Notes from today's visit. The customer sells sewer survey sets, with its own reel and control unit, to city drainage crews and contractors. It needs a pipe inspection camera crawler for the end of the tether: wheeled, driven from the surface, with a camera that can be raised. Volume is 200 a year.

**Pipes.** 400 to 1000 mm. From 500 to 750 mm the lens must reach the pipe's centre line, set from the surface. Later, six small driven wheels of about 120 mm should open up 300 mm pipes. Crews will then take the raising gear off on site and put the camera straight on the vehicle. Prepare for those wheels, but don't design them.

**Seeing.** The camera must look at a joint all the way round, zoom in on cracks and look back to at least 120° from straight ahead. It brings its own light. Crews also want a rear view for reversing. An optional 1.25 kg scanner rides on the raised part.

**Moving.** 25 m/min, and ramps of 30°. If power fails, the crew pulls the crawler out by its tether. The wheels mustn't lock, a raised camera mustn't drop, and the tail must take 2 kN. In the manhole the tether turns from level to straight up.

**Handling.** At most 1000 mm long with the camera down, and 20 kg. IP68, with flooded stretches to 8 m deep.

**Tether, fixed.** 120 V DC and 425 W at most, over 200 m, with two 1.3 mm² supply cores and a data pair. It is just under 12 mm thick. It ends in a four-pole M18 × 1 plug and a pull ferrule just under 25 mm across.

**Money.** Factory cost €7,000 each, and no more than €10,000 of tooling for the whole product. We are a small milling and turning shop. We can't grind threads, and our tumbler won't take long pieces.

**Design reasoning**

**What a round pipe asks for**

Wheels don't stand on a pipe's lowest line. I take 203 mm wheels whose outer tread edges are 132.5 mm from the centre plane. The pipe's centre then lies √(R² − 132.5²) above the wheels' floor line: 212 mm in a 500 mm pipe, 351 in 750 and 482 in 1000. In 400 mm it is 150, with the crown at 350. So the lens must travel at least from 212 to 351 mm, and everything must fold below 350.

I estimate 22.8 kg, or 24 kg with the scanner. On a 30° ramp that pulls back with 24 × 9.81 × 0.5 = 118 N, or 12 N m at the wheels' 101.5 mm radius: 6 N m a side.

**Two motors, six driven axles**

The small wheels need a third axle on each side. A motor for each axle would be simplest, but a 42 mm gear motor is 144 long. Three pairs in a row need 432 mm, and the bay has 345. Two 90 W motors side by side just fit its 87 mm width.

Each gives 6.5 N m at 100 rpm. A 2:1 bevel pair turns that into about 12 N m at 50 rpm on the rear axle. Five 46-tooth spur gears of module 1.5 carry it forward, since two 69 mm pitch circles make exactly the 138 mm between axles. If one axle takes the whole 15 N m peak, a tooth bears 15 / 0.0345 = 435 N. Over 8 mm width that is 435 / (8 × 1.5 × 0.4) = 91 MPa at its root, and hardened 16MnCr5 bears some 300 even in the idlers' reversed bending. The idlers run on bronze bushes.

A spring-released tooth clutch behind each gearbox frees the wheels when power goes. It holds 8 N m, but the axle's peak takes 15 / (2 × 0.92) = 8.2: missed. The motors' current limit must come down before release.

The large wheels hang far out. With the outer bearing in the side cover's depth the two would be 16.5 apart, and an upright load on the tread's outer edge would put 68.5 / 16.5 = 4.2 times itself on the inner one. A snout on the end flanges moves the outer bearing 18 mm out, into the wheel's spacer. The span becomes 34.5 and the factor 1.5. The middle axle keeps the short flange, because only small wheels go there.

**One block instead of a casting die**

A die-cast body would use up the tooling money several times over. At 200 a year I mill it from one block of 6061-T6, and nearly everything else comes from bar, plate or laser-cut sheet. The tooling money goes to the one piece that needs it, the tyre's mould. Long pieces get their edges broken by a chamfer mill, as the tumbler can't take them.

The floor is 3.5 mm over 87 mm. At 8 m and with no gas inside, 0.5 × 0.078 × (87 / 3.5)² gives 24 MPa, against a yield of at least 240.

**Raising the lens**

A single-stage column needs 139 mm of travel and about 50 of guide. Standing on the lid at 158 mm, it would reach 347, which leaves 3 mm under a 350 mm crown, and its slide would lie in the dirt. A single arm folds flat but tilts the camera as it rises. I use a parallelogram with 280 mm arms, from 6° to 71°, which lifts the lens level from 172 to 407 mm.

The worst weight is at the bottom. About 3.3 kg of head, carrier and arms plus the scanner give 4.55 × 9.81 × 0.278 = 12.4 N m. Two 50 N gas springs work there on a 43 mm lever and take off 4.3, so the drive lifts about 8 N m.

The motor gives 1.5 N m, times 28 teeth and an efficiency of about 0.4, so 17 N m against the 15 I rate it for. A spur drive would need a brake to hold the camera up. A single-start worm with a lead angle of 4.8° should hold by itself. Its thread is cut before hardening and lapped with its bronze wheel, since we can't grind threads. A tolerance ring under the wheel slips at 28 N m, so a knock can't load the teeth beyond that.

The lift's elbow plugs into the nose, and a tongue at its rear lies under a clamp with two screws. The nose and the carrier have the same socket, so the head also fits straight on the body.

**Looking all round**

A fixed wide-angle camera can't zoom in on a joint. I put a 10x camera in a drum that swings ±135° in a fork, and the fork rolls endlessly with a slip ring in its hollow spindle. A 13 mm gear motor drives each axis: 0.65 N m at 40°/s for roll and 0.45 N m at 35°/s for swing.

Both drive through friction hubs. For swing, 2 × 0.12 × 370 N × 9.5 mm slips at 0.85 N m. For roll, 650 N at 10.3 mm slips at 1.6.

**A tail that takes the pull**

The connector must not carry 2 kN. A stainless sleeve screws over the mated plug, and its shoulder holds the tether's ferrule. The pull goes on through a hinged tail piece and two 8 mm pins into a clevis on the rear wall. With the tether level, each pin takes 1 kN, 2.7 mm from its ear: 54 MPa.

The worst case is a jammed crawler with the tether straight up. The pull then runs 5 mm aft of the hinge, so the tail leans on its stop, 10 mm forward of the hinge, and each pin takes 1.5 kN: 81 MPa, against a yield of 650. The clevis gets 2 kN × 51 mm = 102 N m, and its lower two M5 screws take about 1.5 kN each; even in class A2-50 they yield only at 3.

**Water**

Lids seal on 1.5 mm cord in grooves 1.15 deep, and shafts on lip seals with hardened, ground tracks. Body, lift and head each hold 0.5 bar of dry gas. At 8 m that leaves 0.28 bar across a seal.

**Supply and leads**

Over 200 m the cores have 5.3 ohm. At 425 W, 97 V arrive, and the step-down converter works from 66. It is screwed to the body's floor for cooling.

The jumper passes straight through the tail hinge, 5 mm under its axis, so its length hardly changes. Lift and carrier are joined by a 10 mm polyurethane tube with loose fine-stranded leads. It is cut for full height and bows upward when the lift is down.

**Assembly and service**

Spur gears and axles go in from the sides, then the covers. Motors, clutches and pinions form one unit, which is lowered in, slid into mesh and set by two dowels. The main board, a converter and the modem hang under the lid on long leads, so the lid can lie beside the body. The lift is closed from below as its own unit, then the head goes on and the wheels last. Each flange comes off with its bearing and seal.

**Against the brief**

The model doesn't yet have the changes that I ask for below before release, such as the scanner's seat and sealed lead, and it still has the full 22.8 kg.

- Pipes 400 to 1000 mm: met. Folded, the highest rigid piece is at 275 mm, and the tube bows to about 300 by estimate, under a 350 mm crown. In 1000 mm the lens stays 75 mm below centre.
- Lens on centre, 500 to 750 mm: met, 172 to 407 mm against 212 to 351.
- 300 mm pipes later: six keyed, driven axle ends and the nose socket are ready. Fit to be tested with the wheels. The lamp pods come off with the lift, which leaves the head's own LEDs.
- View: looking back is met, ±135° against 120°, with endless roll, zoom and a rear camera. Near 135° the fork cuts into the picture. With the lift right down, the guard bow round the head hides a strip low on each side, so the crawler must shift to show that part of a joint. All the way round is thus missed there, and the bow must be reshaped to clear the view. Light: to be tested.
- Scanner: missed. The lift can raise it, but the carrier has no mount for it yet. Before release it needs a bolted seat on the carrier's top and a sealed lead; its supply and the folded height have to be worked out.
- Speed: met, π × 0.203 × 50 = 32 m/min against 25.
- 30° ramp: torque met, 12 N m a side against 6. Grip on wet pipe and the tether's drag are to be tested; a flat ramp alone asks for a friction of tan 30° = 0.58, and if the pipe gives less, the tyres need a grippier tread.
- Power failure: the wheels run free if the clutches let go under load, which is to be tested. The price is that the crawler rolls back on a slope until the tether holds it; after a climb the tether lies below it and can't, and someone may stand in the manhole. Wheels that mustn't lock can't hold it there, so the manual must forbid anyone to be in the manhole while the crawler is in the pipe. A laser-marked steel plate on the rear wall, just above the tail, says the same to whoever lowers it. Words don't stop a rolling crawler, so the hazard stays open: the axles need a centrifugal brake, which slows them without locking. The worm's hold on the raised camera is to be tested; if it creeps, the lift motor needs a brake.
- Tail: 2 kN met by calculation, level and upright; it swings 0 to 90°.
- Length: met, 857 mm against 1000.
- Mass: missed, about 22.8 kg against 20. Axles and wheels alone are 7.1 kg. Before release 2.8 kg must come out of tyres, hubs, lift housing, carrier and body walls; the walls' stress at 8 m then has to be worked out again.
- IP68 at 8 m: to be tested. One weak spot is the swing's stop pin, whose hole leads from dry to wet and relies on thread sealant; it has to get an O-ring, or a stop that doesn't pierce the cheek.
- Tether supply: voltage met, 97 V at 200 m against 66. Power isn't shown: the peak of 8.2 A at 48 V is 394 W before the step-down's loss, and if the 425 W count at the reel, only 359 arrive. The buyer must say where they count, and the current limit has to follow.
- Cost and tooling: not costed, so neither €7,000 nor €10,000 is shown. Milling from solid and a single mould spare tooling; machining hours, bought parts and the mould still have to be priced.

design.py (build123d, millimetres) builds the pieces and their assembly, and ends with product, the parts list, where each made piece names the folder of its shop programs. Its other words: bodies: what moves as one, the first standing still; joins: how the copies of a body hold; joints: a tree, each at 0 in the pose drawn; stops: copies that meet at the end of a range; loops: pins that close a linkage; couples: gears, screws, belts and cables; rolls: how it runs on the floor; cables: drawn only; order: each copy with the way it comes from, and how far; show: about six seconds of the product at work; along: threaded on before the wire is fixed; yearly: how many are made in a year; spec: the ratings, loads, sizes and flows of such a product; drives: what moves each axis; tools: tool points with their payload. Part 1 of 5:

FILE: design.py
"""Tethered pipe inspection crawler with camera lift, lamp pods and a roll and swing head.

x runs across, the nose points to -y, the origin is on the floor under the middle axle.
"""
from functools import cache
from math import acos, asin, atan, atan2, cos, degrees, hypot, pi, radians, sin, sqrt, tan

from build123d import *


X, Y, Z = Vector(1, 0, 0), Vector(0, 1, 0), Vector(0, 0, 1)
SIDES = (-1, 1)  # right, left
CUT = Mode.SUBTRACT
UP, DOWN = (Align.CENTER, Align.CENTER, Align.MIN), (Align.CENTER, Align.CENTER, Align.MAX)

# ---- Standards ----
PITCH = {2: 0.4, 2.5: 0.45, 3: 0.5, 4: 0.7, 5: 0.8, 6: 1, 8: 1.25, 10: 1.5, 12: 1.5, 16: 1.5, 18: 1, 28: 1, 30: 1.5, 33: 0.5}  # ISO metric
CLEAR, CLOSE_M2 = {2: 2.4, 2.5: 2.9, 3: 3.4, 4: 4.5, 5: 5.5}, 2.2  # ISO 273
SPOT_FACE = {2.5: 4.9, 3: 6.2, 4: 7.6, 5: 9.2}
CAP_HEAD = {2: (3.8, 1.5), 2.5: (4.5, 2), 3: (5.5, 2.5), 4: (7, 3), 5: (8.5, 4)}  # ISO 4762: head, key
SUNK_HEAD = 2.24  # ISO 10642: head over thread
BEARING = {"6002": (15, 32, 9), "6703": (17, 23, 4), "6800": (10, 19, 5), "6801": (12, 21, 5), "6802": (15, 24, 5), "6803": (17, 26, 5), "6900": (10, 22, 6)}
HOUSING = {name: d - 0.01 for name, (_, d, _) in BEARING.items()}  # bored M7
KEYWAY = {10: (3, 1.8, 1.4), 12: (4, 2.5, 1.8), 15: (5, 3, 2.3)}  # DIN 6885 by shaft: width, depth in the shaft, depth in the hub
CLIP_GROOVE = {10: 9.6, 15: 14.3, 16: 15.2}  # DIN 471, for rings 1 thick
CLIP_T, CLIP_GROOVE_W = 1, 1.1
SEAL_W, SEAL_SEAT = 7, 7.3  # DIN 3760 lip seals
CORD, GROOVE_W, GROOVE_DEPTH, SEAL_LAND = 1.5, 2, 1.15, 2.2  # O-rings, and their distance from the room they seal
DISC_SPRING = {"roll": (31.5, 16.3, 0.8, 1.85), "swing": (22.5, 11.2, 0.6, 1.4)}  # DIN 2093 C: outside, bore, thickness, free height
LEAD_IN, PRESS, PLAY, RING_EDGE = 0.4, 0.03, 0.05, 0.3
DOWEL_SLOT = 1.5  # longer than its dowel is thick
BUSH_PLAY, END_FLOAT = 0.07, 0.15  # a bush closes by up to 0.03 as it is pressed in
UNIT_TAP, ELBOW_TAP, POST_TAP, PIVOT_TAP, SPRING_POST_TAP, STUB_TAP = 13.5, 6.4, 10.2, 8.3, 7.5, 6.5  # depths of blind threads
PRESSURE_ANGLE = 20
BOARD_T = 1.6

# ---- Wheels (along the axle, from the centre plane) ----
WHEEL_D, LUGS, LUG_W, LUG_H, LUG_EDGE = 203, 26, 13, 8, 1.5
TYRE_IN, TREAD_W, TYRE_W, TYRE_FACE_D, TYRE_GROOVE_D, TYRE_BORE = 115.5, 17, 31.5, 152, 137, 77
CORE_D, CORE_T, CORE_AT, CORE_BORE, CORE_KEYS, CORE_KEY_D, CORE_KEY_PCD = 150, 3, 12, 56, 10, 24, 113
HUB_D, HUB_LIP, HUB_HOLE, HUB_POCKET, HUB_PLATE = 82, 2, 16, 50, 7
HUB_PCD, HUB_SCREWS, BOLT_PCD, BOLTS, BOLT_ACCESS = 67, 4, 37, 6, 9
PILOT_D, PILOT_H, BOLT_SEAT = 24, 7, 8
SPACER_D, SPACER_IN, SPACER_STEP, GREASE_PORT, GREASE_SEAT = 54, 78, 21, 8, 1.3
SPACER_L = TYRE_IN - HUB_LIP - SPACER_IN
AXLE_CAP_D, AXLE_CAP_T = 20, 3
AXLE_Z, AXLE_PITCH, WHEEL_TURN = WHEEL_D / 2, 138, 17.3

# ---- Body (from the middle axle) ----
BODY_W, BODY_H, BODY_FRONT, BODY_REAR = 110, 99, -170, 205
CHEEK_Y, CHEEK_TOP, CHEEK_LOW, CHEEK_GAP, CHEEK_FLARE = -189, 24, -30, 98, 30
NOSE_Z, NOSE_RECESS_D, NOSE_RECESS = 4, 72, 5
BAY_W, BAY_FRONT, BAY_REAR, BAY_R, FLOOR_T = 87, -154, 191, 11, 3.5
AXLE_HOLE_PAST = 2  # the axles' holes run on into the bay, through its round corners
RIBS, RIB_Z, RIB_GAP_X, RIB_GAP_W = ((40, 50), (83, 99)), -24, 19, 22  # the gaps pass jumper and supply lead along the floor
WEB_POCKET_D, WEB_POCKET, AXLE_BOSS_D, IDLER_BOSS_D = 66, 3, 32, 20  # lighten the wall behind each gear
LID_T, LID_BEVEL, LID_POCKET, LID_BOSS_D, LID_BOSS_H, LID_SEAT = 7.5, 6, 4, 8, 2, 3
LID_SCREW_X, LID_SCREW_Y, LID_SCREW_PITCH = 50, -154, 67.5
COVER_L, COVER_H, COVER_T, COVER_CORNER, COVER_EDGE = 374, 86, 9, 13, 3
COVER_SCREW_Y, COVER_SCREW_Z, COVER_SEAT = (34.5, 104, 166.5), 35.5, 4.8
BOSS_D, BOSS_TOP, FLANGE_T, FLANGE_PCD, FLANGE_SEAT = 60, 17, 5, 52, 2.5
SPIGOT_D, FLANGE_SEAL_D = 38, 43
SNOUT_D, SNOUT_L, SNOUT_GAP = 40, 18, 0.5  # carries the outer bearing into the wheel spacer, whose bell keeps grit off the seal
EAR_T, EAR_R, EAR_RISE, EAR_SEAT, EAR_HOLE, EAR_BOSS = 5, 5.5, 17, 2, 6, (9, 8)
GUARD_T, GUARD_LOW, GUARD_TOP, GUARD_TIP, GUARD_NOSE = 6, 42.5, 57.5, -429, 22
BOW_T, BOW_REAR, BOW_FRONT, BOW_R, BOW_W, BOW_SCREW_Y = 5, -395, -466, 35, 14, (-402, -418)

# ---- Wheel drive ----
GEAR_M, GEAR_Z, GEAR_W, GEAR_PLAY, GEAR_HUB = 1.5, 46, 8, 0.12, 19
GEAR_HOLES, GEAR_HOLE_D, GEAR_HOLE_PCD, GEAR_BOSS_D, GEAR_RIM_D, GEAR_WEB = 6, 15, 41, 24, 58, 3
GEAR_IN, GEAR_OUT, GEAR_ROOM = 50, 59.5, 37  # the gear room's walls and radius
AXLE_D, AXLE_IN, AXLE_END_D, AXLE_OUT, DRIVE_AXLE_IN, COLLAR_D, COLLAR_T = 15, 45, 12, 120, 24, 18, 1
MIDDLE_AXLE_OUT, SNOUTS, FLANGE_X = 104, (SNOUT_L, 0, SNOUT_L), BODY_W / 2 + BOSS_TOP  # the middle axle takes only the small wheels, which stand close in
AXLE_SEAL_D, WHEEL_KEY_L, GEAR_KEY_L = 26, 20, 8
BEVEL_KEY_B, BEVEL_KEY_H, BEVEL_KEY_L, BEVEL_KEY_CHAMFER = 5, 5, 16, 0.3
IDLER_PIN, IDLER_PIN_SEAT, IDLER_PIN_HOLE, IDLER_PIN_FIT, IDLER_BUSH = 10, 5.5, 3, 0.02, 14  # pressed into the body, a slip fit in the cover
BEVEL_M, BEVEL_Z, PINION_Z, BEVEL_FACE, BEVEL_IN, BEVEL_HUB = 1.5, 36, 18, 8, 27, 26
MOTOR_X, MOTOR_Y, MOTOR_PCD, MOTOR_BOSS, MOTOR_SHAFT = 22, 40, 34, 25, 10
UNIT_W, UNIT_H, PLATE_T, UNIT_REAR, UNIT_SCREW_X, UNIT_SCREW_Y, PLATE_SCREW_Z = 86, 48, 6, 103, 38.5, 88, 19.5
UNIT_DOWEL, UNIT_DOWEL_Y, UNIT_DOWEL_SEAT = 5, 95, 12  # two dowels set both bevel meshes, and the gear shield keeps them in
CLUTCH_D, CLUTCH_FLANGE, CLUTCH_COIL, CLUTCH_FACE, CLUTCH_L = 34, 38, 14, 20, 31
COIL_LEAD_AT, COIL_SLOT_W = 8, 7
CLUTCH_Y, ROTOR_SEAT, ROTOR_SET, ARMATURE_SET, ARMATURE_HUB, SHAFT_FLAT = MOTOR_Y + PLATE_T, 1, 17, 28, 17, 1
PINION_SPAN, PINION_L, PINION_KEY_L = 24, 14.5, 14
SHIELD_T, SHIELD_X, SHIELD_FLOOR, SHIELD_ROOF, SHIELD_REAR, SHIELD_TAB, SHIELD_SCREW = 1.5, 29, 16.5, 29.5, 169, 8, (22, 99)  # over the bevel gears

# ---- Tail and rear camera ----
# The jumper runs straight through the hinge, just under its axis, so that it needs the same length at every angle
# An open 14 mm spanner sweeps R17 round each gland's nut: the tail's gap and a window in the clevis' floor leave it that room
TAIL_Z, TAIL_W, TAIL_GAP, TAIL_LOW, TAIL_TOP, TAIL_PIN, TAIL_STUD = -24, 46, 36, 20, 10, 8, 10
GLAND_L, SHORT_GLAND, JUMPER_D, JUMPER_FREE, HINGE_RISE = 22, 17, 6, 24, 5
CLEVIS_W, CLEVIS_H, CLEVIS_BASE, CLEVIS_EAR, CLEVIS_SCREW, CLEVIS_WINDOW = 88, 38, 7, 10, (38.5, 13), 18
HINGE_OUT, CLEVIS_SPAN = GLAND_L + JUMPER_FREE, TAIL_W + 0.4 + 2 * CLEVIS_EAR
TAIL_BRIDGE, SLEEVE_THREAD, SLEEVE_THREAD_L, SLEEVE_RELIEF, TETHER_SOCKET_TAP = 8, 30, 18, (27.6, 3), 11.5
SLEEVE_D, SLEEVE_BORE, SLEEVE_HEAD, SLEEVE_SHOULDER, SLEEVE_L, SLEEVE_HEX, TETHER_HOLE = 29, 25, (34, 24), 72, 86, (24, 8), 12
TAIL_COLLAR = HINGE_OUT + TAIL_BRIDGE
TAIL_L = TAIL_COLLAR + SLEEVE_THREAD_L
REAR_Z, REAR_CAMERA_D, REAR_LAMP_X, REAR_LAMP_D, REAR_GLASS_T = 30, 19, 24, 10, 3
REAR_BEZEL, REAR_SCREW, REAR_GLASS_RIM, BODY_VALVE_AT = (78, 30, 3), (34, 10), 4, (-39.5, 5)
VALVE_WASHER = (8, 19, 1.5)
WARNING_PLATE, WARNING_AT, WARNING_SCREW = (76, 16, 1), (11, 5), 34  # between bezel and clevis, beside the fill valve

# ---- Camera socket, alike on nose and carrier ----
SOCKET_D, SOCKET_T, SOCKET_PCD, SOCKET_COLLAR_D, SOCKET_H = 55, 3, 48, 35, 10
SOCKET_THREAD, SOCKET_BORE, SOCKET_PILOT, SOCKET_BACK_D, SOCKET_BACK, SOCKET_SEAL_D = 28, 18, 34, 27, 11, 39
PLUG_D, PLUG_COLLAR_D, PLUG_COLLAR, PLUG_NOSE, PLUG_BORE, SOCKET_THREAD_END = 20, 25, 5.5, 7, 12.5, 4
# The clocking pin meets the collar 5.3 out, and the nut its thread only 4.5 out: a plug that is turned wrongly can't be locked
CLOCK_R, CLOCK_PIN, CLOCK_PIN_L, CLOCK_SEAT, MARK_D, MARK_DEPTH, SOCKET_MARK, SPINDLE_MARK = 11.6, 2, 10, 4.7, 2.5, 0.5, 21.5, 30
SOCKET_INSERT, PLUG_INSERT, INSERT_TAIL, INSERT_KEY = (14, 3), (13.4, 8), 12, (2.6, 8, 2)  # seats: d, depth; key: width, reach, depth
NUT_AF, NUT_D, NUT_L, NUT_HEX = 28, 31, 16.5, 10

# ---- Lift base (from the joint between base plate and housing) ----
BASE_W, BASE_T, BASE_FRONT, BASE_REAR = 58, 7, -217, 144
LIFT_Z = AXLE_Z + BODY_H / 2 + LID_T + BASE_T
FLANGE_H, HOOD_W, HOOD_SIDE, HOOD_H, HOOD_SLOPE = 9.5, 50, 33.5, 39, 22
TOWER_H, TOWER_FRONT, TOWER_EDGE, TOWER_STEP, TOWER_STEP_H, TOWER_NOTCH = 57.5, 44, 7, 7, 28, (97, 22)
GLAND_BLOCK_W, GLAND_BLOCK_Y, GLAND_BLOCK_H, GLAND_Z, GLAND_SHAFT_Y = 31, (-10, 14), 64, 50.5, 4.5
HOOD_PLUG_Y, LIFT_VALVE_AT, LIFT_BOSS_D, LIFT_BOSS_X = -142, (116, 36.5), 30, 31.5
TONGUE_W, TONGUE_END, TONGUE_T, CLAMP_GAP = 30, 189, 4, 0.1
CLAMP_W, CLAMP_Y, CLAMP_H, CLAMP_SCREW, CLAMP_SEAT = 60, (164, 191), 10, (22, 183), 1
ROOM_W, WAIST_W, ROOM_Y, WAIST_Y, ROOM_H, LEDGE_H, TROUGH = 37, 26, (-198, 132), (-42, 21), 32, 19.5, 4
BASE_SCREW_X, BASE_SCREW_Y = 25, (-205, -150, -95, -45, 40, 90, 135)
ELBOW_W, ELBOW_REAR, ELBOW_EDGE, ELBOW_TAB, ELBOW_TAB_H, ELBOW_SCREW_X, ELBOW_SCREW_Z = 42, -193, 1.2, 5.5, 9, (5.8, 17.4), 5
ELBOW_T, ELBOW_H = ELBOW_REAR - BASE_FRONT + ELBOW_TAB, LIFT_Z - BASE_T - AXLE_Z - NOSE_Z
HATCH_W, HATCH_T, HATCH_Z, HATCH_SCREW_X, HATCH_SCREW_Z, HATCH_SEAT = 36, 3, (-15, 54), 10.7, (-6.5, 46), 1
DUCT_W, DUCT_TOP, DUCT_STEP, DUCT_Y, DUCT_D = 13, 39, 20, -203, 8
DUCT_SCREW, DUCT_ROOM_W = (16, -205.5), 14  # two screws draw the elbow up against the base, across the duct's seal
# The stem floats 0.25 all round on a thick O-ring, so that the lid alone sets the lift's height. The ring seals in the narrow end
# of a stepped seat, and goes past the screw's hole in the wide end without touching it
ELBOW_SEAT, STEM_FLOAT, STEM_STEP, STEM_END_D, STEM_BORE = 18.5, 0.25, 10, 17.5, 8
STEM_CORD, STEM_GROOVE_Z, STEM_GROOVE_W, STEM_GROOVE_D = 3, 13, 4, 13.2
STEM_SCREW_Z, STEM_SCREW_ANGLE, STEM_SCREW_SEAT = 7, 210, 5.5
STEM_POCKET = (4.7, 3)  # the screw's end stands loose in it

# ---- Lift linkage ----
ARM_L, LIFT_ANGLE, LIFT_LOW, LIFT_RISE = 280, 41.6, 6, 235
LIFT_HIGH = degrees(asin(sin(radians(LIFT_LOW)) + LIFT_RISE / ARM_L))
SHAFT_AT, FRONT_PIVOT_AT, SPRING_FOOT_AT = (63, 32.5), (15, 9), (-27.5, 16)  # y, z on the lift housing
ARM_W, ARM_T, ARM_CRANK = 15, 6, 4
ARM_HUB, ARM_HUB_W, ARM_HUB_X, ARM_NECK, ARM_JOG, ARM_END, ARM_SLIT = (-19, 12), 23, (32, 47), 40, (62, 120), 176, (2.6, 22)
ARM_SCREWS, ARM_CLAMP_AT, YOKE_W, YOKE_START, YOKE_CROTCH, PRONG_W = (131, 149, 167), -12.5, 35, 122, 184, 17
NOTCH_W, NOTCH_END, YOKE_WEB = 12, 140, 4.5  # the blue tube rises through the bridge when the lift is down
SPRING_PIN_AT, SPRING_X = (238, -11), 35
POST_AF, POST_L, POST_STUD, PIVOT_D, PIVOT_L, BUSH_D, BUSH_FLANGE, CAP_D, CAP_T = 13, 14, 6, 8, 6.7, 10, 0.5, 15, 3
SPRING_POST_AF, SPRING_PIN, SPRING_EYE_T = 10, 6, 3
SPRING_D, SPRING_ROD, SPRING_TUBE, SPRING_END, SPRING_L, SPRING_STROKE = 15, 6, 118, 14, 250, 100
SHAFT_D, SHAFT_SQUARE, SHAFT_SEAL_D, SHAFT_BEARING_X, ARM_CAP_D, ARM_CAP_BOSS = 12, 10, 22, 19, 18, 13.5
SQUARE_PLAY = 0.08  # off the shaft's square ends; the arms' slit hubs close on them
LIFT_M, LIFT_TEETH, LIFT_WORM_D, LIFT_WORM_L, LIFT_WHEEL_W, LIFT_PLAY = 1.25, 28, 15, 22, 12, 0.2
WORM_SPAN, WORM_NECK, WORM_JOURNAL, BLOCK_W, BLOCK_T, BLOCK_SCREW_X, LIFT_MOTOR_Y, MOUNT_T = 40, 11.5, 10, 34, 7, 13.5, 23, 6
LIFT_MOTOR_PCD, LIFT_MOTOR_BOSS, LIFT_MOTOR_SHAFT, BLOCK_FOOT, BLOCK_EDGE, THRUST_RIB = 17, 12, 6, 6, 2, 6
LIFT_TANG, LIFT_TANG_L, LIFT_WHEEL_D, LIFT_GAP_D, TOLERANCE_RING = 4, 7, 39, 26, (20.5, 22, 10)
SHIM_D, SHIM_T = 28, 0.4

# ---- Carrier and lamps (from the roll axis, on the carrier's face) ----
CARRIER_T, CARRIER_PIVOT, CARRIER_WAIST, CARRIER_SEAT, SPINE_T, LUG_R = 16, (7, 31.5), 25, 2.5, 22, 8
CARRIER_GLAND_Z, PASSAGE_Y, CARRIER_ROOM, SPINE_END = 27, 9, 17, -20
CARRIER_HOLES, CARRIER_HOLE_D, CARRIER_SLOT = ((23.5, 22.5), (20.5, -23.5)), 6.2, (16.5, 40.5, 20, 6)
POD_Z, POD_BACK, POD_FLUTED, POD_FRONT, POD_L, POD_H = (71.5, -55), (28, 19), (10, 8), -3.5, 111, 54
FLUTE_D, FLUTE_DEPTH, FLUTE_STEP = 7, 2.2, 22.5
BEZEL_T, BEZEL_RISE, BEZEL_STEP, BEZEL_SCREW_X, LAMP_X, WINDOW_D = 5, 4.5, 5, 52, 24.5, 34
LAMP_D, LAMP_DEPTH, REFLECTOR_H, GLASS_D, GLASS_T, LED_R, LAMP_SCREW_R = 35, 10.6, 12, 40, 3, 9, 13.5
GLASS_SEAL_D, PEG_D, PEG_AT = 37.5, 1.8, (13, 6.5)

# ---- Head (from the crossing of roll and swing axes) ----
HEAD_OUT, SWING, SWING_RANGE = 131, 28, 135
FORK_W, FORK_GAP, FORK_FRONT, FORK_R, FORK_THROAT, FORK_REAR = 70, 54, -31, 15, 45, 73
CHEEK_COVER_T, CHEEK_COVER_EDGE, CHEEK_ROOM, CHEEK_ROOM_W, CHEEK_SEAT = 12.5, 5.5, 9.5, 52, 7.2
CHEEK_SCREW_X, CHEEK_SCREW_Y, FORK_FITTING_Y, FORK_FITTING_Z = 31.5, (69.5, 36, -1), 58, 13.8
NECK_PLATE, NECK_D, NECK_END, NECK_SEAL_D, NECK_SPAN, NECK_SCREW = 3, 38, 97, 30, 15, (31, 25.5)
FORK_ROOM, FORK_ROOM_D, FORK_FLOOR, RETAINER_T, RETAINER_PCD, NECK_SEAL_H, NECK_SPIGOT = (59, 28), 36, 50.5, 2, 30, 43, 2
SPINDLE_D, ROLL_SEAT_D, ROLL_Y, ROLL_M, ROLL_TEETH, ROLL_WHEEL_W, ROLL_WORM_D, ROLL_WORM_L = 17, 16, 61, 0.8, 36, 6, 10, 12
ROLL_WORM_BEVEL = 1.5  # down to the root at both ends, so that the thread runs out blunt
SMALL_MOTOR_D, SMALL_SHAFT, SMALL_MOTOR_PCD, ROLL_MOTOR_Z, SWING_MOTOR_X = 13, 3, 9.5, -11.5, -22
SMALL_MOUNT_D, SMALL_MOUNT_T, SMALL_MOUNT_FLOOR, SMALL_MOUNT_EAR, SMALL_MOUNT_EAR_D = 15, 2, 1.5, 11, 8
SMALL_HUB_D, SMALL_FLAT, ROLL_SET_Z, SWING_SET_Z, SWING_PINION_L = 7.5, 0.5, -7.8, 6.7, 8.4
ROLL_JOURNAL, ROLL_NECK, ROLL_BUSH_D, ROLL_FLANGE_D, ROLL_FLANGE = 6, 7.8, 8, 11, 1
SWING_M, SWING_TEETH, SWING_GEAR_W, SWING_IDLER_ANGLE, SWING_PLAY, ROLL_PLAY, HEAD_PIN = 0.6, (18, 40, 50), 5, -53, 0.02, 0.1, 4
TRUNNION_D, TRUNNION_BORE, TRUNNION_SEAT, TRUNNION_FLANGE, TRUNNION_PCD, STOP_R = 17, 7, 3, (19.5, 1.5), 10.8, 17.5
STOP_THREAD, STOP_L, STOP_DOG_L, STOP_SUNK = 6, 10, 3, 0.5  # the swing's stop pin passes through the cheek into the wet, so it is screwed in with sealant
FOOT_SEAL, FOOT_CORD, FOOT_STEP, GEAR_RECESS, TRUNNION_DOWEL, TRUNNION_DOWEL_HOLE = 14, 1, 0.75, 1, 2, 2.1
TRUNNION_GLAND, SEAL_WASHER_T = (20, 2.4), 1  # a closed gland for each trunnion's lip seal: d, width
# Each head axis drives through a friction hub: a disc spring squeezes the gear between two greased steel faces, friction 0.12.
# Swing: 370 N at R9.5 slips at 0.85 N m, which is 0.3 at the gearhead. Roll: 650 N at R10.3 slips at 1.6 N m; a tooth bears 4
SLIP_PLATE_T, SWING_PLATE_D, SWING_SPIGOT, SWING_WEB, SWING_SPRING_FITTED, SWING_CAP, SWING_CAP_TAP = 1.5, 23, (15, 1.9), 2.5, 1, (16, 2.3, 6), 7.5
ROLL_PLATE_D, ROLL_FLATS, ROLL_SPRING_FITTED, ROLL_SEAT_GAP, ROLL_SEAT_PLAY = 26, 14.5, 1.2, 0.4, 0.1
DRUM_D, DRUM_H, DRUM_FACE, DRUM_TAPER, DRUM_BACK, DRUM_BACK_D = 75, 53, 23, 22, 37, 45
DRUM_MOUTH, DRUM_STEP, DRUM_ROOM, DRUM_DEPTH, DRUM_LAND = (48, 44), 7, (35, 39), 54, 1.9
FACE_T, FACE_RING_D, FACE_RING_H, LENS_D, LENS_LEAD_IN, LENS_RING_BORE, FACE_SCREW = 6, 45, 3, 33, 1.5, 27, (31, 14.5)
SAPPHIRE_D, SAPPHIRE_T, SAPPHIRE_AT, SAPPHIRE_SEAL_D, LENS_BORE, LENS_RING_T = 32, 2, 2.6, 28.5, 25, 3.4
FACE_LED, FACE_LED_D, LASER_X, LASER_D, RING_SCREW, ZOOM_SCREW_X = (19.2, 17.7), 8, 30.3, 5, (20.7, 9), 20.7

# ---- Boards and modules: width, length, and the spacing of their screws
MAIN_BOARD, MAIN_Y = (78, 160, 70, 152), 0
CONVERTER, CONVERTER_Y, CONVERTER_H = (58, 61, 48.3, 50.8), -118, 13  # industry-standard half brick, screws on 1.9 x 2 inches
POWER_PIN_Y, SIGNAL_PIN_Y, OUTPUT_PIN_HOLE = 17.8, 7.6, 2.3  # its pins stand in two rows, in line with its screws
STEP_DOWN_Y, STEP_DOWN_LAND, STEP_DOWN_TAP, STEP_DOWN_STAND_OFF = -122.5, 6, 6.2, 2.2
DESICCANT, DESICCANT_AT = (50, 30, 12), (-118, 31)
MODEM, MODEM_Y = (70, 56, 62, 48), 122
LIFT_BOARD, LIFT_BOARD_Y = (34, 120, 26, 112), -128
HEAD_BOARD, HEAD_BOARD_Y, HEAD_BOARD_T, HEAD_BOARD_LIFT = (50, 40, 44, 34), 31, 1.2, 1.5
RING_BOARD, RING_BOARD_T = (47, 43.4), 1
RESISTOR, RESISTOR_Y = (15, 10, 4.5), 183
# where the sockets stand on each board; those of the supply, and all in the head and the lamps, take their plugs from the side
SUPPLY_SOCKETS = {"jumper": (10, -3), "main board": (-10, -3)}
MAIN_SOCKETS = {"supply": (13, -66), "modem": (-17, -73), "brake": (-4, -73), "rear lamps": (-6, -60), "converter": (0, 72), "bus": (0, 58), "clutch": (28, -50), "motor": (22, 68), "encoder": (22, 55)}
LIFT_SOCKETS = {"body": (0, -46), "carrier": (0, 24), "potentiometer": (0, 36), "motor": (0, 48)}
HEAD_SOCKETS = {"slip ring": (3.5, 15.5), "roll": (-7.1, 15.5), "swing": (14.1, 15.5), "drum": (0, -15.5)}
RING_SOCKET, LASER_PADS, LAMP_SOCKET, SIDE_PLUG = (-19, 12), (-3.5, 1.5), (-12.5, 0), (4, 1.5)  # a plug's wires leave that far ahead, at that height


# ---- Places ----
def at(point, normal=Z, along=None):
    """A place whose z points out of the face."""
    return Plane(origin=point, z_dir=normal, x_dir=along).location


def polar(r, angle):
    return r * cos(radians(angle)), r * sin(radians(angle))


def ring(pcd, count, z=0, start=0):
    return [Pos(*polar(pcd / 2, start + 360 * k / count), z) for k in range(count)]


def corners(x, y):
    return [(s * x, t * y) for s in SIDES for t in SIDES]


def board_holes(size, y=0):
    return [(u, y + v) for u, v in corners(size[2] / 2, size[3] / 2)]


def sunk(places, depth):
    return [p * Pos(0, 0, -depth) for p in places]


def front_plane(y):
    """Sketch plane with x across and z up, facing forward."""
    return Plane.XZ.offset(-y)


def lead_angle(module, worm_d):
    return degrees(asin(module / worm_d))


def wheel_radius(module, teeth, worm_d):
    return module * teeth / 2 / cos(radians(lead_angle(module, worm_d)))


def worm_lead(module, worm_d):
    return pi * module / cos(radians(lead_angle(module, worm_d)))


AXLE_Y = (-AXLE_PITCH, 0, AXLE_PITCH)
IDLER_Y = (-AXLE_PITCH / 2, AXLE_PITCH / 2)
AXLE_TURN = [WHEEL_TURN + k * 360 / GEAR_Z for k in (0, 3, 6)]
COVER_SCREWS = [(s * y, t * COVER_SCREW_Z) for t in (1, -1) for s, order in ((-1, -1), (1, 1)) for y in COVER_SCREW_Y[::order]]
FLANGE_SCREWS = ring(FLANGE_PCD, 6, 0, 30)
LID_SCREWS = [Pos(s * LID_SCREW_X, LID_SCREW_Y + k * LID_SCREW_PITCH) for s in SIDES for k in range(6)]
LID_BOSSES = board_holes(MAIN_BOARD, MAIN_Y) + board_holes(CONVERTER, CONVERTER_Y) + board_holes(MODEM, MODEM_Y)
STEP_DOWN = Pos(0, STEP_DOWN_Y, FLOOR_T + STEP_DOWN_LAND - BODY_H / 2)
STEP_DOWN_SCREWS = [STEP_DOWN * Pos(x, y) for x, y in board_holes(CONVERTER)]
UNIT_SCREWS = [(x, UNIT_SCREW_Y) for x in (-UNIT_SCREW_X, 0, UNIT_SCREW_X)]
UNIT_DOWELS = [(s * UNIT_SCREW_X, UNIT_DOWEL_Y) for s in SIDES]
SHIELD_SCREWS = [(s * SHIELD_SCREW[0], SHIELD_SCREW[1]) for s in SIDES]
REAR_WINDOWS = [(0, REAR_CAMERA_D)] + [(s * REAR_LAMP_X, REAR_LAMP_D) for s in SIDES]
MOTOR_SCREWS = [Pos(s * MOTOR_X, 0) * p for s in SIDES for p in ring(MOTOR_PCD, 4, PLATE_T, 45)]
SOCKET_SCREWS = ring(SOCKET_PCD, 6)
NOSE = at((0, BODY_FRONT + NOSE_RECESS, NOSE_Z), -Y, X)
CARRIER_SOCKET = at((0, CARRIER_SEAT, 0), -Y, X)
BASE_SCREWS = [at((s * BASE_SCREW_X, y, 0), -Z) for s in SIDES for y in BASE_SCREW_Y]
DUCT_SCREWS = [Pos(s * DUCT_SCREW[0], DUCT_SCREW[1]) for s in SIDES]
ELBOW_SCREW_XS = [s * x for s in SIDES for x in ELBOW_SCREW_X]
HATCH_SCREWS = [(s * HATCH_SCREW_X, z) for s in SIDES for z in HATCH_SCREW_Z]
LIFT_WORM_Z = SHAFT_AT[1] - wheel_radius(LIFT_M, LIFT_TEETH, LIFT_WORM_D) - LIFT_WORM_D / 2
BLOCK_Y = [SHAFT_AT[0] + s * (WORM_SPAN + BLOCK_T) / 2 for s in SIDES] + [LIFT_MOTOR_Y + MOUNT_T / 2]
ARM_TIP = polar(ARM_L, -ARM_CRANK)
LUG_AT = tuple(c + a - b for c, a, b in zip(CARRIER_PIVOT, SHAFT_AT, FRONT_PIVOT_AT))
LAMP_TURN = (180, 0)
CHEEK_SCREWS = [(s * CHEEK_SCREW_X, y) for s in SIDES for y in CHEEK_SCREW_Y] + [(0, FORK_FRONT + FORK_W / 2 - CHEEK_SCREW_X)]
ROLL_WORM_X = wheel_radius(ROLL_M, ROLL_TEETH, ROLL_WORM_D) + ROLL_WORM_D / 2
TRUNNION_SCREWS, TRUNNION_KEY = ring(TRUNNION_PCD, 3), Pos(*polar(TRUNNION_PCD / 2, 60))
TRUNNION_FEET = [at((0, s * DRUM_H / 2, 0), Y * s, X * s) for s in (1, -1)]
RING_SCREWS = [(s * RING_SCREW[0], s * RING_SCREW[1]) for s in SIDES]


def swing_train():
    """Centres of pinion, two idlers and trunnion gear."""
    pinion, idler, gear = (SWING_M * z / 2 for z in SWING_TEETH)
    start = Vector(SWING_MOTOR_X, ROLL_Y)
    first = start + Vector(polar(pinion + idler, SWING_IDLER_ANGLE))
    reach = idler + gear
    opening = acos((first.length**2 + reach**2 - (2 * idler) ** 2) / (2 * first.length * reach))
    return [start, first, Vector(polar(reach, degrees(atan2(first.Y, first.X) - opening))), Vector(0, 0)]


SWING_TRAIN = swing_train()


# ---- Features ----
def drill(places, d, depth):
    with Locations(*places):
        Cylinder(d / 2, depth, align=DOWN, mode=CUT)


def tap(places, m, depth):
    """A blind thread, with the tap drill's run-out under it."""
    drill(places, m, depth)
    drill(places, round(m - PITCH[m], 2), depth + 2 * PITCH[m])


def counterbore(places, m, seat, through):
    drill(places, SPOT_FACE[m], seat)
    drill(places, CLEAR[m], through)


def lead_in(places, d, size=LEAD_IN):
    with Locations(*places):
        Cone(d / 2, d / 2 + size, size, align=DOWN, mode=CUT)


def countersink(places, m, through):
    drill(places, CLEAR[m], through)
    lead_in(places, CLEAR[m], (SUNK_HEAD * m - CLEAR[m]) / 2)


def seat(places, d, depth):
    drill(places, d, depth)
    lead_in(places, d)


def bearing_seat(places, name, depth=0):
    seat(places, HOUSING[name], depth or BEARING[name][2])


def outline(points, plane=Plane.XY, radius=0):
    with BuildSketch(plane) as sketch:
        with BuildLine():
            Polyline(*points, close=True)
        make_face()
        if radius:
            fillet(sketch.vertices(), radius)
    return sketch.sketch


def turn(*profile, mode=Mode.ADD):
    """Revolves a profile of (diameter, z) about z."""
    revolve(outline([(d / 2, z) for d, z in profile], Plane.XZ), Axis.Z, mode=mode)


def grown(sketch, by):
    edge = sketch.faces()[0].outer_wire()
    return edge.offset_2d(by) if by else edge


def rounded_box(w, y0, y1, r):
    with BuildSketch() as sketch:
        with Locations((0, (y0 + y1) / 2)):
            RectangleRounded(w, y1 - y0, r)
    return sketch.sketch


def disc(d):
    with BuildSketch() as sketch:
        Circle(d / 2)
    return sketch.sketch


def annulus(bore, d):
    with BuildSketch() as sketch:
        Circle(d / 2)
        Circle(bore / 2, mode=CUT)
    return sketch.sketch


def pocket(sketch, places, depth):
    for place in places:
        extrude(sketch.moved(place), amount=depth, dir=-Plane(place).z_dir, mode=CUT)


def groove(room, places, land=0):
    """An O-ring's groove, that far outside the edge of the sketch."""
    band = Face(grown(room, land + GROOVE_W / 2), [grown(room, land - GROOVE_W / 2)])
    pocket(band, places, GROOVE_DEPTH)


def stopped_bevel(end, height, slope, length):
    """What a chamfer mill cuts along x, from the place where its tip stops."""
    r = height / tan(radians(slope))
    extrude(outline([(0, 0), (r, height), (-r, height)], Plane.YZ).moved(end), amount=length, dir=Plane(end).x_dir, mode=CUT)
    with Locations(end):
        Cone(0, r, height, align=UP, mode=CUT)


def dowel_holes(round_one, long_one, d, depth):
    """A reamed hole, and a short slot along x for the second dowel, which takes up the scatter in their distance."""
    drill([round_one], d, depth)
    with BuildSketch() as slot:
        SlotOverall(d + DOWEL_SLOT, d)
    pocket(slot.sketch, [long_one], depth)


def keyseat(d, z, length):
    w, depth, _ = KEYWAY[d]
    with BuildSketch() as slot:
        SlotOverall(length, w)
    pocket(slot.sketch, [at((d / 2, 0, z), X, Z)], depth)


def keyway(d, z0, z1):
    w, _, depth = KEYWAY[d]
    with Locations((0, 0, z0)):
        Box(d / 2 + depth, w, z1 - z0, align=(Align.MIN, Align.CENTER, Align.MIN), mode=CUT)


def hexagon(af, z0, z1):
    """Mills six flats between two heights."""
    with BuildSketch(Plane.XY.offset(z0)) as flats:
        Circle(af)
        RegularPolygon(af / 2, 6, major_radius=False, mode=CUT)
    extrude(flats.sketch, amount=z1 - z0, mode=CUT)


def key_socket(af, z, depth):
    with BuildSketch(Plane.XY.offset(z)) as socket:
        RegularPolygon(af / 2, 6, major_radius=False)
    extrude(socket.sketch, amount=-depth, mode=CUT)


def flank(module, teeth, play, helix=0):
    """Radius and half angle of an involute tooth at its root, the start of its flank, its middle and its tip."""
    r = module * teeth / 2 / cos(radians(helix))
    alpha = atan(tan(radians(PRESSURE_ANGLE)) / cos(radians(helix)))
    base, root, tip = r * cos(alpha), r - 1.25 * module, r + module
    start = max(base, root)
    half = lambda q: degrees(pi / 2 / teeth - play / 2 / r + tan(alpha) - alpha - tan(acos(base / q)) + acos(base / q))
    return [(root, half(start)), *((q, half(q)) for q in (start, (start + tip) / 2, tip))]


def toothed(module, teeth, play, plane=Plane.XY, helix=0):
    """A gear's outline, with a tooth on its x axis."""
    root, start, middle, tip = flank(module, teeth, play, helix)
    edges = []
    for k in range(teeth):
        p = lambda spot, s, step=0: polar(spot[0], (k + step) * 360 / teeth + s * spot[1])
        edges += [Edge.make_three_point_arc(p(start, s), p(middle, s), p(tip, s)) for s in SIDES]
        edges += [Edge.make_line(p(root, s), p(start, s)) for s in SIDES if start[0] > root[0]]
        edges += [Edge.make_three_point_arc(p(tip, -1), p(tip, 0), p(tip, 1)), Edge.make_line(p(root, 1), p(root, -1, 1))]
    return plane * Face(Wire(edges))


def worm_wheel_teeth(module, teeth, worm_d, width, play):
    """Right-hand teeth, centred on z = 0."""
    helix = lead_angle(module, worm_d)
    twist = degrees(width / 2 * tan(radians(helix)) / wheel_radius(module, teeth, worm_d))
    face = toothed(module, teeth, play, helix=helix)
    add(Solid.extrude_linear_with_rotation(face.moved(Pos(0, 0, -width / 2) * Rot(0, 0, -twist)), (0, 0, 0), (0, 0, width), 2 * twist))


def throated_teeth(module, teeth, worm_d, gap_d, outside, width, play):
    """A right-hand wheel that wraps its worm, centred on z = 0."""
    r, helix = wheel_radius(module, teeth, worm_d), lead_angle(module, worm_d)
    with BuildSketch(Plane.XZ) as blank:
        Rectangle(outside / 2, width, align=(Align.MIN, Align.CENTER))
        with Locations((r + worm_d / 2, 0)):
            Circle(worm_d / 2 - module, mode=CUT)
    revolve(blank.sketch, Axis.Z)
    root, start, middle, tip = (Vector(polar(q, 180 / teeth - a)) for q, a in flank(module, teeth, play, helix))
    half = [root, start, middle, 2 * tip - middle]
    section = outline([(p.X, s * p.Y) for s, order in ((-1, -1), (1, 1)) for p in half[::order]]).faces()[0]
    hob = Axis((r + gap_d / 2, 0, 0), Y)
    gap = Solid.revolve(section.rotate(hob, -60), 120, hob).moved(Rot(-helix, 0, 0))
    add([gap.moved(Rot(0, 0, (k + 0.5) * 360 / teeth)) for k in range(teeth)], mode=CUT)


def worm_thread(module, worm_d, length):
    """One right-hand start; the groove crosses +x at z = 0."""
    lead, root, tip = worm_lead(module, worm_d), worm_d / 2 - 1.25 * module, worm_d / 2 + 1.1 * module
    half = lambda r: lead / 4 + (r - worm_d / 2) * tan(radians(PRESSURE_ANGLE))
    section = outline([(root, -half(root)), (tip, -half(tip)), (tip, half(tip)), (root, half(root))], Plane.XZ).faces()[0]
    one_turn = Solid.sweep(section, Edge.make_helix(lead, lead, worm_d / 2), is_frenet=True)
    turns = int(length / 2 / lead + 1.5)
    for k in range(-turns, turns):
        add(one_turn.moved(Pos(0, 0, k * lead)), mode=CUT)


def bevel_teeth(teeth, mate, back, hub_d, hub_end, toe, phase):
    """A straight bevel gear with its apex at the origin and its hub toward +z."""
    cone, r = atan(teeth / mate), BEVEL_M * teeth / 2
    height, near = r / tan(cone), 1 - BEVEL_FACE * sin(cone) / r
    on_back = lambda h, across=0: Vector(r + h * cos(cone), across, height - h * sin(cone))
    root = on_back(-1.25 * BEVEL_M)
    heel = on_back(-1.25 * BEVEL_M - (back - root.Z) / sin(cone))
    turn((0, toe), (2 * near * root.X - 2, toe), (2 * near * root.X, near * root.Z), (2 * root.X, root.Z), (2 * heel.X, back), (hub_d, back), (hub_d, hub_end), (0, hub_end))
    spots = flank(BEVEL_M, teeth / cos(cone), 2 * GEAR_PLAY)
    spots = [polar(q, a) for q, a in [(spots[0][0] - 0.4, spots[0][1]), *spots[1:]]]
    profile = [on_back(u - r / cos(cone), s * v) for s, order in ((-1, 1), (1, -1)) for u, v in spots[::order]]
    tooth = Solid.make_loft([Wire.make_polygon([p * k for p in profile]) for k in (near + 0.005, 0.995)], ruled=True)
    add([tooth.moved(Rot(0, 0, phase + k * 360 / teeth)) for k in range(teeth)])


# ---- Outlines that a room, its groove and its O-ring share ----
@cache
def gear_room():
    with BuildSketch() as room:
        with Locations(*[(y, 0) for y in AXLE_Y + IDLER_Y]):
            Circle(GEAR_ROOM)
        fillet([v for v in room.vertices() if abs(v.Y) > 1], 9)
    return room.sketch


def bay():
    return rounded_box(BAY_W, BAY_FRONT, BAY_REAR, BAY_R)


@cache
def lift_seal_line():
    """Runs round the room and the duct, and leaves the elbow's screws outside."""
    front = ROOM_Y[0] - SEAL_LAND
    with BuildSketch() as line:
        add(rounded_box(ROOM_W + 2 * SEAL_LAND, front, ROOM_Y[1] + SEAL_LAND, 7))
        add(rounded_box(DUCT_ROOM_W + 2 * SEAL_LAND, DUCT_Y - DUCT_D / 2 - SEAL_LAND - 0.5, 0, 6))
        fillet([v for v in line.vertices() if abs(v.Y - front) < 0.01 and abs(v.X) < DUCT_ROOM_W / 2 + SEAL_LAND + 0.1], 3)
    return line.sketch


def duct(start=0):
    with BuildSketch() as room:
        with Locations((0, (start + DUCT_TOP) / 2)):
            SlotCenterToCenter(DUCT_TOP - start, DUCT_W, rotation=90)
    return room.sketch


def pod_seal_line():
    with BuildSketch() as line:
        SlotCenterToCenter(2 * LAMP_X, GLASS_D + 2 * SEAL_LAND + 0.6)
    return line.sketch


def neck_seal_line():
    return rounded_box(FORK_ROOM[0] + 2 * SEAL_LAND, -NECK_SEAL_H / 2, NECK_SEAL_H / 2, 7)


@cache
def cheek_room():
    with BuildSketch() as room:
        add(rounded_box(CHEEK_ROOM_W, FORK_FRONT + 9, ROLL_Y, 9))
        with Locations((0, ROLL_Y)):
            SlotCenterToCenter(-2 * SWING_MOTOR_X, SMALL_MOTOR_D + 1)
        fillet([v for v in room.vertices() if ROLL_Y - 9 < v.Y < ROLL_Y - 1 and abs(v.X) > -SWING_MOTOR_X], 4)
    return room.sketch

@cache
def drum_mouth():
    with BuildSketch() as room:
        RectangleRounded(*DRUM_MOUTH, 5)
        SlotCenterToCenter(2 * LASER_X, LASER_D + 0.6)
        fillet([v for v in room.vertices() if abs(abs(v.X) - DRUM_MOUTH[0] / 2) < 0.01 and abs(v.Y) < LASER_D], 4)
    return room.sketch


def mount_outline(play=0):
    """A head motor's mount, with its ear along x."""
    big, small = SMALL_MOUNT_D / 2 + play, SMALL_MOUNT_EAR_D / 2 + play
    angle = degrees(acos((big - small) / SMALL_MOUNT_EAR))
    (a, b), (u, v) = polar(big, angle), polar(small, angle)
    with BuildSketch() as plan:
        with BuildLine():
            ThreePointArc((a, b), (-big, 0), (a, -b))
            Line((a, -b), (SMALL_MOUNT_EAR + u, -v))
            ThreePointArc((SMALL_MOUNT_EAR + u, -v), (SMALL_MOUNT_EAR + small, 0), (SMALL_MOUNT_EAR + u, v))
            Line((SMALL_MOUNT_EAR + u, v), (a, b))
        make_face()
    return plan.sketch


def fork_outline():
    with BuildSketch() as plan:
        with Locations((0, (FORK_FRONT + FORK_REAR) / 2)):
            Rectangle(FORK_W, FORK_REAR - FORK_FRONT)
        fillet(plan.vertices().group_by(Axis.Y)[0], FORK_R)
    return plan.sketch


# ---- Body ----
def make_body():
    w, h, cheek = BODY_W / 2, BODY_H / 2, BODY_FRONT - CHEEK_Y
    with BuildPart() as body:
        extrude(outline([(BODY_REAR, -h), (BODY_REAR, h), (BODY_FRONT, h), (BODY_FRONT, CHEEK_TOP + cheek), (CHEEK_Y, CHEEK_TOP), (CHEEK_Y, CHEEK_LOW), (BODY_FRONT, CHEEK_LOW - cheek), (BODY_FRONT, -h)], Plane.YZ), amount=w, both=True)
        root = CHEEK_GAP / 2 - cheek * tan(radians(CHEEK_FLARE))
        nose = outline([(-CHEEK_GAP / 2, CHEEK_Y), (-root, BODY_FRONT), (root, BODY_FRONT), (CHEEK_GAP / 2, CHEEK_Y)])
        extrude(nose, amount=h, both=True, mode=CUT)
        top = Pos(0, 0, h)
        pocket(bay(), [top], h - RIB_Z)
        pocket(rounded_box(BAY_W, BAY_FRONT, RIBS[0][0], BAY_R), [top], BODY_H - FLOOR_T - STEP_DOWN_LAND)  # its front end takes the step-down's heat
        for y0, y1 in zip((STEP_DOWN_Y + CONVERTER[1] / 2, RIBS[0][1], RIBS[1][1]), (RIBS[0][0], RIBS[1][0], BAY_REAR)):
            pocket(rounded_box(BAY_W, y0, y1, BAY_R), [top], BODY_H - FLOOR_T)
        pocket(rounded_box(RIB_GAP_W, 0, AXLE_PITCH, 1), [top * Pos(s * RIB_GAP_X, 0) for s in SIDES], BODY_H - FLOOR_T)
        tap(STEP_DOWN_SCREWS, 3, STEP_DOWN_TAP)
        groove(bay(), [top], SEAL_LAND)
        tap([top * p for p in LID_SCREWS], 4, 8.2)
        tap([Pos(x, y, RIB_Z) for x, y in UNIT_SCREWS], 5, UNIT_TAP)
        drill([Pos(x, y, RIB_Z) for x, y in UNIT_DOWELS], UNIT_DOWEL, UNIT_DOWEL_SEAT)
        flanks = [at((s * w, 0, 0), X * s, Y * s) for s in SIDES]
        pocket(gear_room(), flanks, w - GEAR_IN)
        groove(gear_room(), flanks, SEAL_LAND)
        tap([f * Pos(y, z) for f in flanks for y, z in COVER_SCREWS], 4, 8.3)
        webs = sunk(flanks, w - GEAR_IN)
        for boss, stations in ((AXLE_BOSS_D, AXLE_Y), (IDLER_BOSS_D, IDLER_Y)):
            pocket(annulus(boss, WEB_POCKET_D), [f * Pos(y, 0) for f in webs for y in stations], WEB_POCKET)
        bearing_seat([f * Pos(y, 0) for f in webs for y in AXLE_Y], "6802")
        drill([f * Pos(y, 0) for f in webs for y in AXLE_Y], GEAR_HUB + 2, GEAR_IN - BAY_W / 2 + AXLE_HOLE_PAST)
        seat([f * Pos(y, 0) for f in webs for y in IDLER_Y], IDLER_PIN - IDLER_PIN_FIT, IDLER_PIN_SEAT)
        drill([f * Pos(y, 0) for f in webs for y in IDLER_Y], IDLER_PIN - 2, GEAR_IN - BAY_W / 2)
        drill(sunk([NOSE], -NOSE_RECESS), NOSE_RECESS_D, NOSE_RECESS)
        seat([NOSE], SOCKET_PILOT, BAY_FRONT - BODY_FRONT - NOSE_RECESS)
        groove(disc(SOCKET_SEAL_D), [NOSE])
        tap([NOSE * p for p in SOCKET_SCREWS], 3, 7)
        rear = lambda points: [at((x, BODY_REAR, z), Y) for x, z in points]
        wall = BODY_REAR - BAY_REAR
        for x, d in REAR_WINDOWS:
            window = rear([(x, REAR_Z)])
            drill(window, d + 0.1, wall + 2)
            drill(window, d + 2 * REAR_GLASS_RIM + 0.4, REAR_GLASS_T)
            groove(disc(d + REAR_GLASS_RIM), sunk(window, REAR_GLASS_T))
        tap(rear([(x, REAR_Z + z) for x, z in corners(*REAR_SCREW)]), 3, 6)
        tap(rear([(x, TAIL_Z + z) for x, z in corners(*CLEVIS_SCREW)]), 5, 10.3)
        drill(rear([(0, TAIL_Z)]), 12, wall)
        tap(rear([(WARNING_AT[0] + s * WARNING_SCREW, WARNING_AT[1]) for s in SIDES]), 3, 6)
        tap(rear([BODY_VALVE_AT]), 8, 8)
        drill(rear([BODY_VALVE_AT]), 6.8, wall + BAY_R)
    return body.part


def make_lid():
    w, run = BODY_W / 2, LID_BEVEL / tan(radians(30))
    with BuildPart() as lid:
        section = outline([(-w, 0), (w, 0), (w, LID_T - LID_BEVEL), (w - run, LID_T), (run - w, LID_T), (-w, LID_T - LID_BEVEL)], front_plane(BODY_FRONT))
        extrude(section, amount=BODY_REAR - BODY_FRONT, dir=Y)
        extrude(rounded_box(BAY_W, BAY_FRONT, CLAMP_SCREW[1] - 8, BAY_R), amount=LID_POCKET, mode=CUT)
        with Locations(*[(x, y, LID_POCKET) for x, y in LID_BOSSES]):
            Cylinder(LID_BOSS_D / 2, LID_POCKET + LID_BOSS_H, align=DOWN)
        with BuildSketch(Plane.XY.offset(LID_POCKET)):  # the land that takes the converter's heat
            with Locations((0, CONVERTER_Y)):
                RectangleRounded(*CONVERTER[:2], LID_BOSS_D / 2)
        extrude(amount=-LID_POCKET - LID_BOSS_H)
        tap([at((x, y, -LID_BOSS_H), -Z) for x, y in LID_BOSSES], 3, 6)
        tap([at((0, RESISTOR_Y, 0), -Z)], 3, 4.4)
        with Locations(*[(s * CLAMP_SCREW[0], CLAMP_SCREW[1]) for s in SIDES]):
            Cylinder(LID_BOSS_D / 2 + 1, LID_BOSS_H, align=DOWN)
        counterbore(sunk(LID_SCREWS, -LID_T), 4, LID_T - LID_SEAT, LID_T)
        tap([Pos(s * CLAMP_SCREW[0], CLAMP_SCREW[1], LID_T) for s in SIDES], 4, 6)
    return lid.part


def make_side_cover():
    a, b, c = COVER_L / 2, COVER_H / 2, COVER_CORNER
    room = GEAR_OUT - BODY_W / 2
    with BuildPart() as cover:
        extrude(outline([(a, b - c), (a - c, b), (c - a, b), (-a, b - c), (-a, c - b), (c - a, -b), (a - c, -b), (a, c - b)]), amount=COVER_T)
        chamfer(cover.edges().group_by(Axis.Z)[-1], COVER_EDGE)
        with Locations(*[(y, 0, COVER_T) for y in AXLE_Y]):
            Cylinder(BOSS_D / 2, BOSS_TOP - COVER_T, align=UP)
        chamfer(cover.edges().group_by(Axis.Z)[-1], LEAD_IN)
        extrude(gear_room(), amount=room, mode=CUT)
        bosses = [Pos(y, 0, BOSS_TOP) for y in AXLE_Y]
        seat(bosses, SPIGOT_D, BOSS_TOP)
        groove(disc(FLANGE_SEAL_D), bosses)
        tap([boss * p for boss in bosses for p in FLANGE_SCREWS], 2.5, 6.5)
        seat([at((y, 0, room), -Z) for y in IDLER_Y], IDLER_PIN + IDLER_PIN_FIT, IDLER_PIN_HOLE)
        counterbore([Pos(y, z, COVER_T) for y, z in COVER_SCREWS], 4, COVER_T - COVER_SEAT, COVER_T)
    return cover.part


def axle_flange(snout):
    """Holds an axle's outer bearing and its seal, and comes off with them; z runs outward from the side cover's boss."""
    inner, tip, d, c = GEAR_OUT - FLANGE_X, FLANGE_T + snout, SPIGOT_D - 0.02, LEAD_IN
    turn((0, inner), (d - 2 * c, inner), (d, inner + c), (d, 0), (BOSS_D - 2 * c, 0), (BOSS_D, c), (BOSS_D, FLANGE_T - 1), (BOSS_D - 2, FLANGE_T), (0, FLANGE_T))
    if snout:
        turn((0, FLANGE_T), (SNOUT_D, FLANGE_T), (SNOUT_D, tip - 1), (SNOUT_D - 2, tip), (0, tip))
        drill([at((0, 0, inner), -Z)], HOUSING["6002"] + 2 * c, snout)
    bearing_seat([at((0, 0, inner + snout), -Z)], "6002")
    seat([Pos(0, 0, tip)], AXLE_SEAL_D, SEAL_SEAT)
    drill([Pos(0, 0, tip)], AXLE_SEAL_D - 2, tip - inner)
    counterbore(sunk(FLANGE_SCREWS, -FLANGE_T), 2.5, FLANGE_SEAT, FLANGE_T)


def make_wheel_flange():
    with BuildPart() as flange:
        axle_flange(SNOUT_L)
    return flange.part


def make_middle_flange():
    with BuildPart() as flange:
        axle_flange(0)
    return flange.part


def make_ear():
    """Arches over the rear axle; its eye takes the pivot of a lifting bail."""
    half, (boss_d, boss_l) = (COVER_SCREW_Y[2] - COVER_SCREW_Y[1]) / 2, EAR_BOSS
    with BuildPart() as ear:
        with BuildSketch() as legs:
            for s in SIDES:
                SlotCenterPoint((s * half / 2, EAR_RISE / 2), (0, EAR_RISE), 2 * EAR_R)
            fillet([v for v in legs.vertices() if abs(v.X) < 0.01 and v.Y < EAR_RISE], BOSS_D / 2)
        extrude(amount=EAR_T)
        with Locations((0, EAR_RISE)):
            Cylinder(boss_d / 2, boss_l, align=DOWN)
        counterbore([Pos(s * half, 0, EAR_T) for s in SIDES], 4, EAR_T - EAR_SEAT, EAR_T)
        seat([Pos(0, EAR_RISE, EAR_T)], EAR_HOLE, EAR_T + boss_l)
    return ear.part


def make_guard_bar():
    """Lies along y, with its foot on two of the side cover's screws."""
    rear, front, foot, step = -COVER_SCREW_Y[0] + 8, -COVER_SCREW_Y[1] - 8, COVER_SCREW_Z - 6, GUARD_TOP - BOW_T
    with BuildPart() as bar:
        extrude(outline([(rear, GUARD_TOP - 6), (rear - 6, GUARD_TOP), (BOW_REAR, GUARD_TOP), (BOW_REAR, step), (GUARD_TIP, step), (GUARD_TIP, GUARD_LOW + 5),
                         (GUARD_TIP + GUARD_NOSE, GUARD_LOW), (front - GUARD_LOW + foot, GUARD_LOW), (front, foot), (rear, foot)], Plane.YZ), amount=GUARD_T / 2, both=True)
        drill([at((GUARD_T / 2, -y, COVER_SCREW_Z), X) for y in COVER_SCREW_Y[:2]], CLEAR[4], GUARD_T)
        tap([Pos(0, y, step) for y in BOW_SCREW_Y], 3, 4)
    return bar.part


GUARD_X = BODY_W / 2 + COVER_T + GUARD_T / 2
BOW_SCREWS = [Pos(s * GUARD_X, y - BOW_REAR, BOW_T) for s in SIDES for y in BOW_SCREW_Y]


def make_guard_bow():
    w, depth = 2 * GUARD_X + GUARD_T + 2, BOW_REAR - BOW_FRONT
    with BuildPart() as bow:
        with BuildSketch():
            RectangleRounded(w, 2 * depth, BOW_R)
            RectangleRounded(w - 2 * BOW_W, 2 * (depth - BOW_W), BOW_R - BOW_W, mode=CUT)
            Rectangle(w, depth, align=(Align.CENTER, Align.MIN), mode=CUT)
        extrude(amount=BOW_T)
        countersink(BOW_SCREWS, 3, BOW_T)
    return bow.part


def make_clevis():
    """A channel round the jumper, whose floor stops the tail both ways; z points aft, y up, from the gland on the rear wall"""
    w, h, end, floor = CLEVIS_SPAN, CLEVIS_H / 2, HINGE_OUT + 14, HINGE_RISE - TAIL_LOW
    with BuildPart() as clevis:
        with BuildSketch():
            RectangleRounded(CLEVIS_W, CLEVIS_H, 5)
        extrude(amount=CLEVIS_BASE)
        extrude(outline([(-h, 0), (h, 0), (h, end - 7), (h - 7, end), (-h, end)], Plane.YZ), amount=w / 2, both=True)
        pocket(rounded_box(TAIL_W + 0.4, -2 * end, -CLEVIS_BASE, 6.5), [at((0, h, 0), Y, X)], h - floor)
        pocket(rounded_box(TAIL_GAP, -CLEVIS_BASE - CLEVIS_WINDOW, -CLEVIS_BASE, 6.5), [at((0, h, 0), Y, X)], CLEVIS_H)
        drill([at((0, 0, 0), -Z)], 22, CLEVIS_BASE)
        drill([at((w / 2, HINGE_RISE, HINGE_OUT), X)], TAIL_STUD, w)
        drill([Pos(x, y, CLEVIS_BASE) for x, y in corners(*CLEVIS_SCREW)], CLEAR[5], CLEVIS_BASE)
    return clevis.part


def make_tail():
    """The hinged piece that takes the tether's plug and sleeve; z points aft along the jumper from under the hinge, y up"""
    mouth, (relief, relief_w) = [Pos(0, 0, TAIL_L)], SLEEVE_RELIEF
    with BuildPart() as tail:
        with BuildSketch(Plane.YZ.shift_origin((0, HINGE_RISE, 0))):
            Circle(TAIL_LOW - PLAY)
            Polygon((0, -TAIL_LOW), (TAIL_TOP, -TAIL_LOW), (TAIL_TOP, TAIL_COLLAR), (-TAIL_LOW, TAIL_COLLAR), (-TAIL_LOW, 0), (0, 0), align=None)
            with Locations((TAIL_TOP, 0)):
                Rectangle(TAIL_L, TAIL_L, align=(Align.MIN, Align.CENTER), mode=CUT)
        extrude(amount=TAIL_W / 2, both=True)
        pocket(rounded_box(TAIL_GAP, -HINGE_OUT, TAIL_L, 6.5), [at((0, TAIL_L / 2, 0), Y, X)], TAIL_L)
        turn((0, TAIL_COLLAR), (relief, TAIL_COLLAR), (relief, TAIL_COLLAR + relief_w), (SLEEVE_THREAD, TAIL_COLLAR + relief_w), (SLEEVE_THREAD, TAIL_L - 1), (SLEEVE_THREAD - 2, TAIL_L), (0, TAIL_L))
        drill([at((TAIL_W / 2, HINGE_RISE, 0), X)], TAIL_PIN + 0.1, TAIL_W)
        tap(mouth, 18, TETHER_SOCKET_TAP)
        drill(mouth, 14, SLEEVE_THREAD_L)
        drill(mouth, 12, TAIL_L - HINGE_OUT)
    return tail.part


def make_tether_sleeve():
    """Screws over the mated plug on to the tail. The ferrule that is potted on the tether's aramid pulls on its shoulder and
    its bell mouth takes side pull, so plug and socket carry neither; z points aft from its mouth"""
    (head_d, head), (af, flats), minor = SLEEVE_HEAD, SLEEVE_HEX, SLEEVE_THREAD - PITCH[SLEEVE_THREAD]
    run_out, nose = SLEEVE_THREAD_L + 2 * PITCH[SLEEVE_THREAD], SLEEVE_L - flats
    with BuildPart() as anchor:
        turn((SLEEVE_THREAD, 0), (head_d - 1, 0), (head_d, 0.5), (head_d, head), (SLEEVE_D, head + 2.5), (SLEEVE_D, nose), (SLEEVE_D - 2, nose + 1), (SLEEVE_D - 2, SLEEVE_L - 1), (SLEEVE_D - 4, SLEEVE_L),
             (TETHER_HOLE + 6, SLEEVE_L), (TETHER_HOLE + 2, SLEEVE_L - 2), (TETHER_HOLE, SLEEVE_L - 6), (TETHER_HOLE, SLEEVE_SHOULDER), (SLEEVE_BORE, SLEEVE_SHOULDER), (SLEEVE_BORE, run_out), (minor, run_out),
             (minor, SLEEVE_THREAD_L), (SLEEVE_THREAD, SLEEVE_THREAD_L))
        hexagon(af, nose, SLEEVE_L)
    return anchor.part


TAIL_PIN_L, TAIL_HEAD = (CLEVIS_SPAN - TAIL_GAP) / 2 - 0.2, (15, 4)
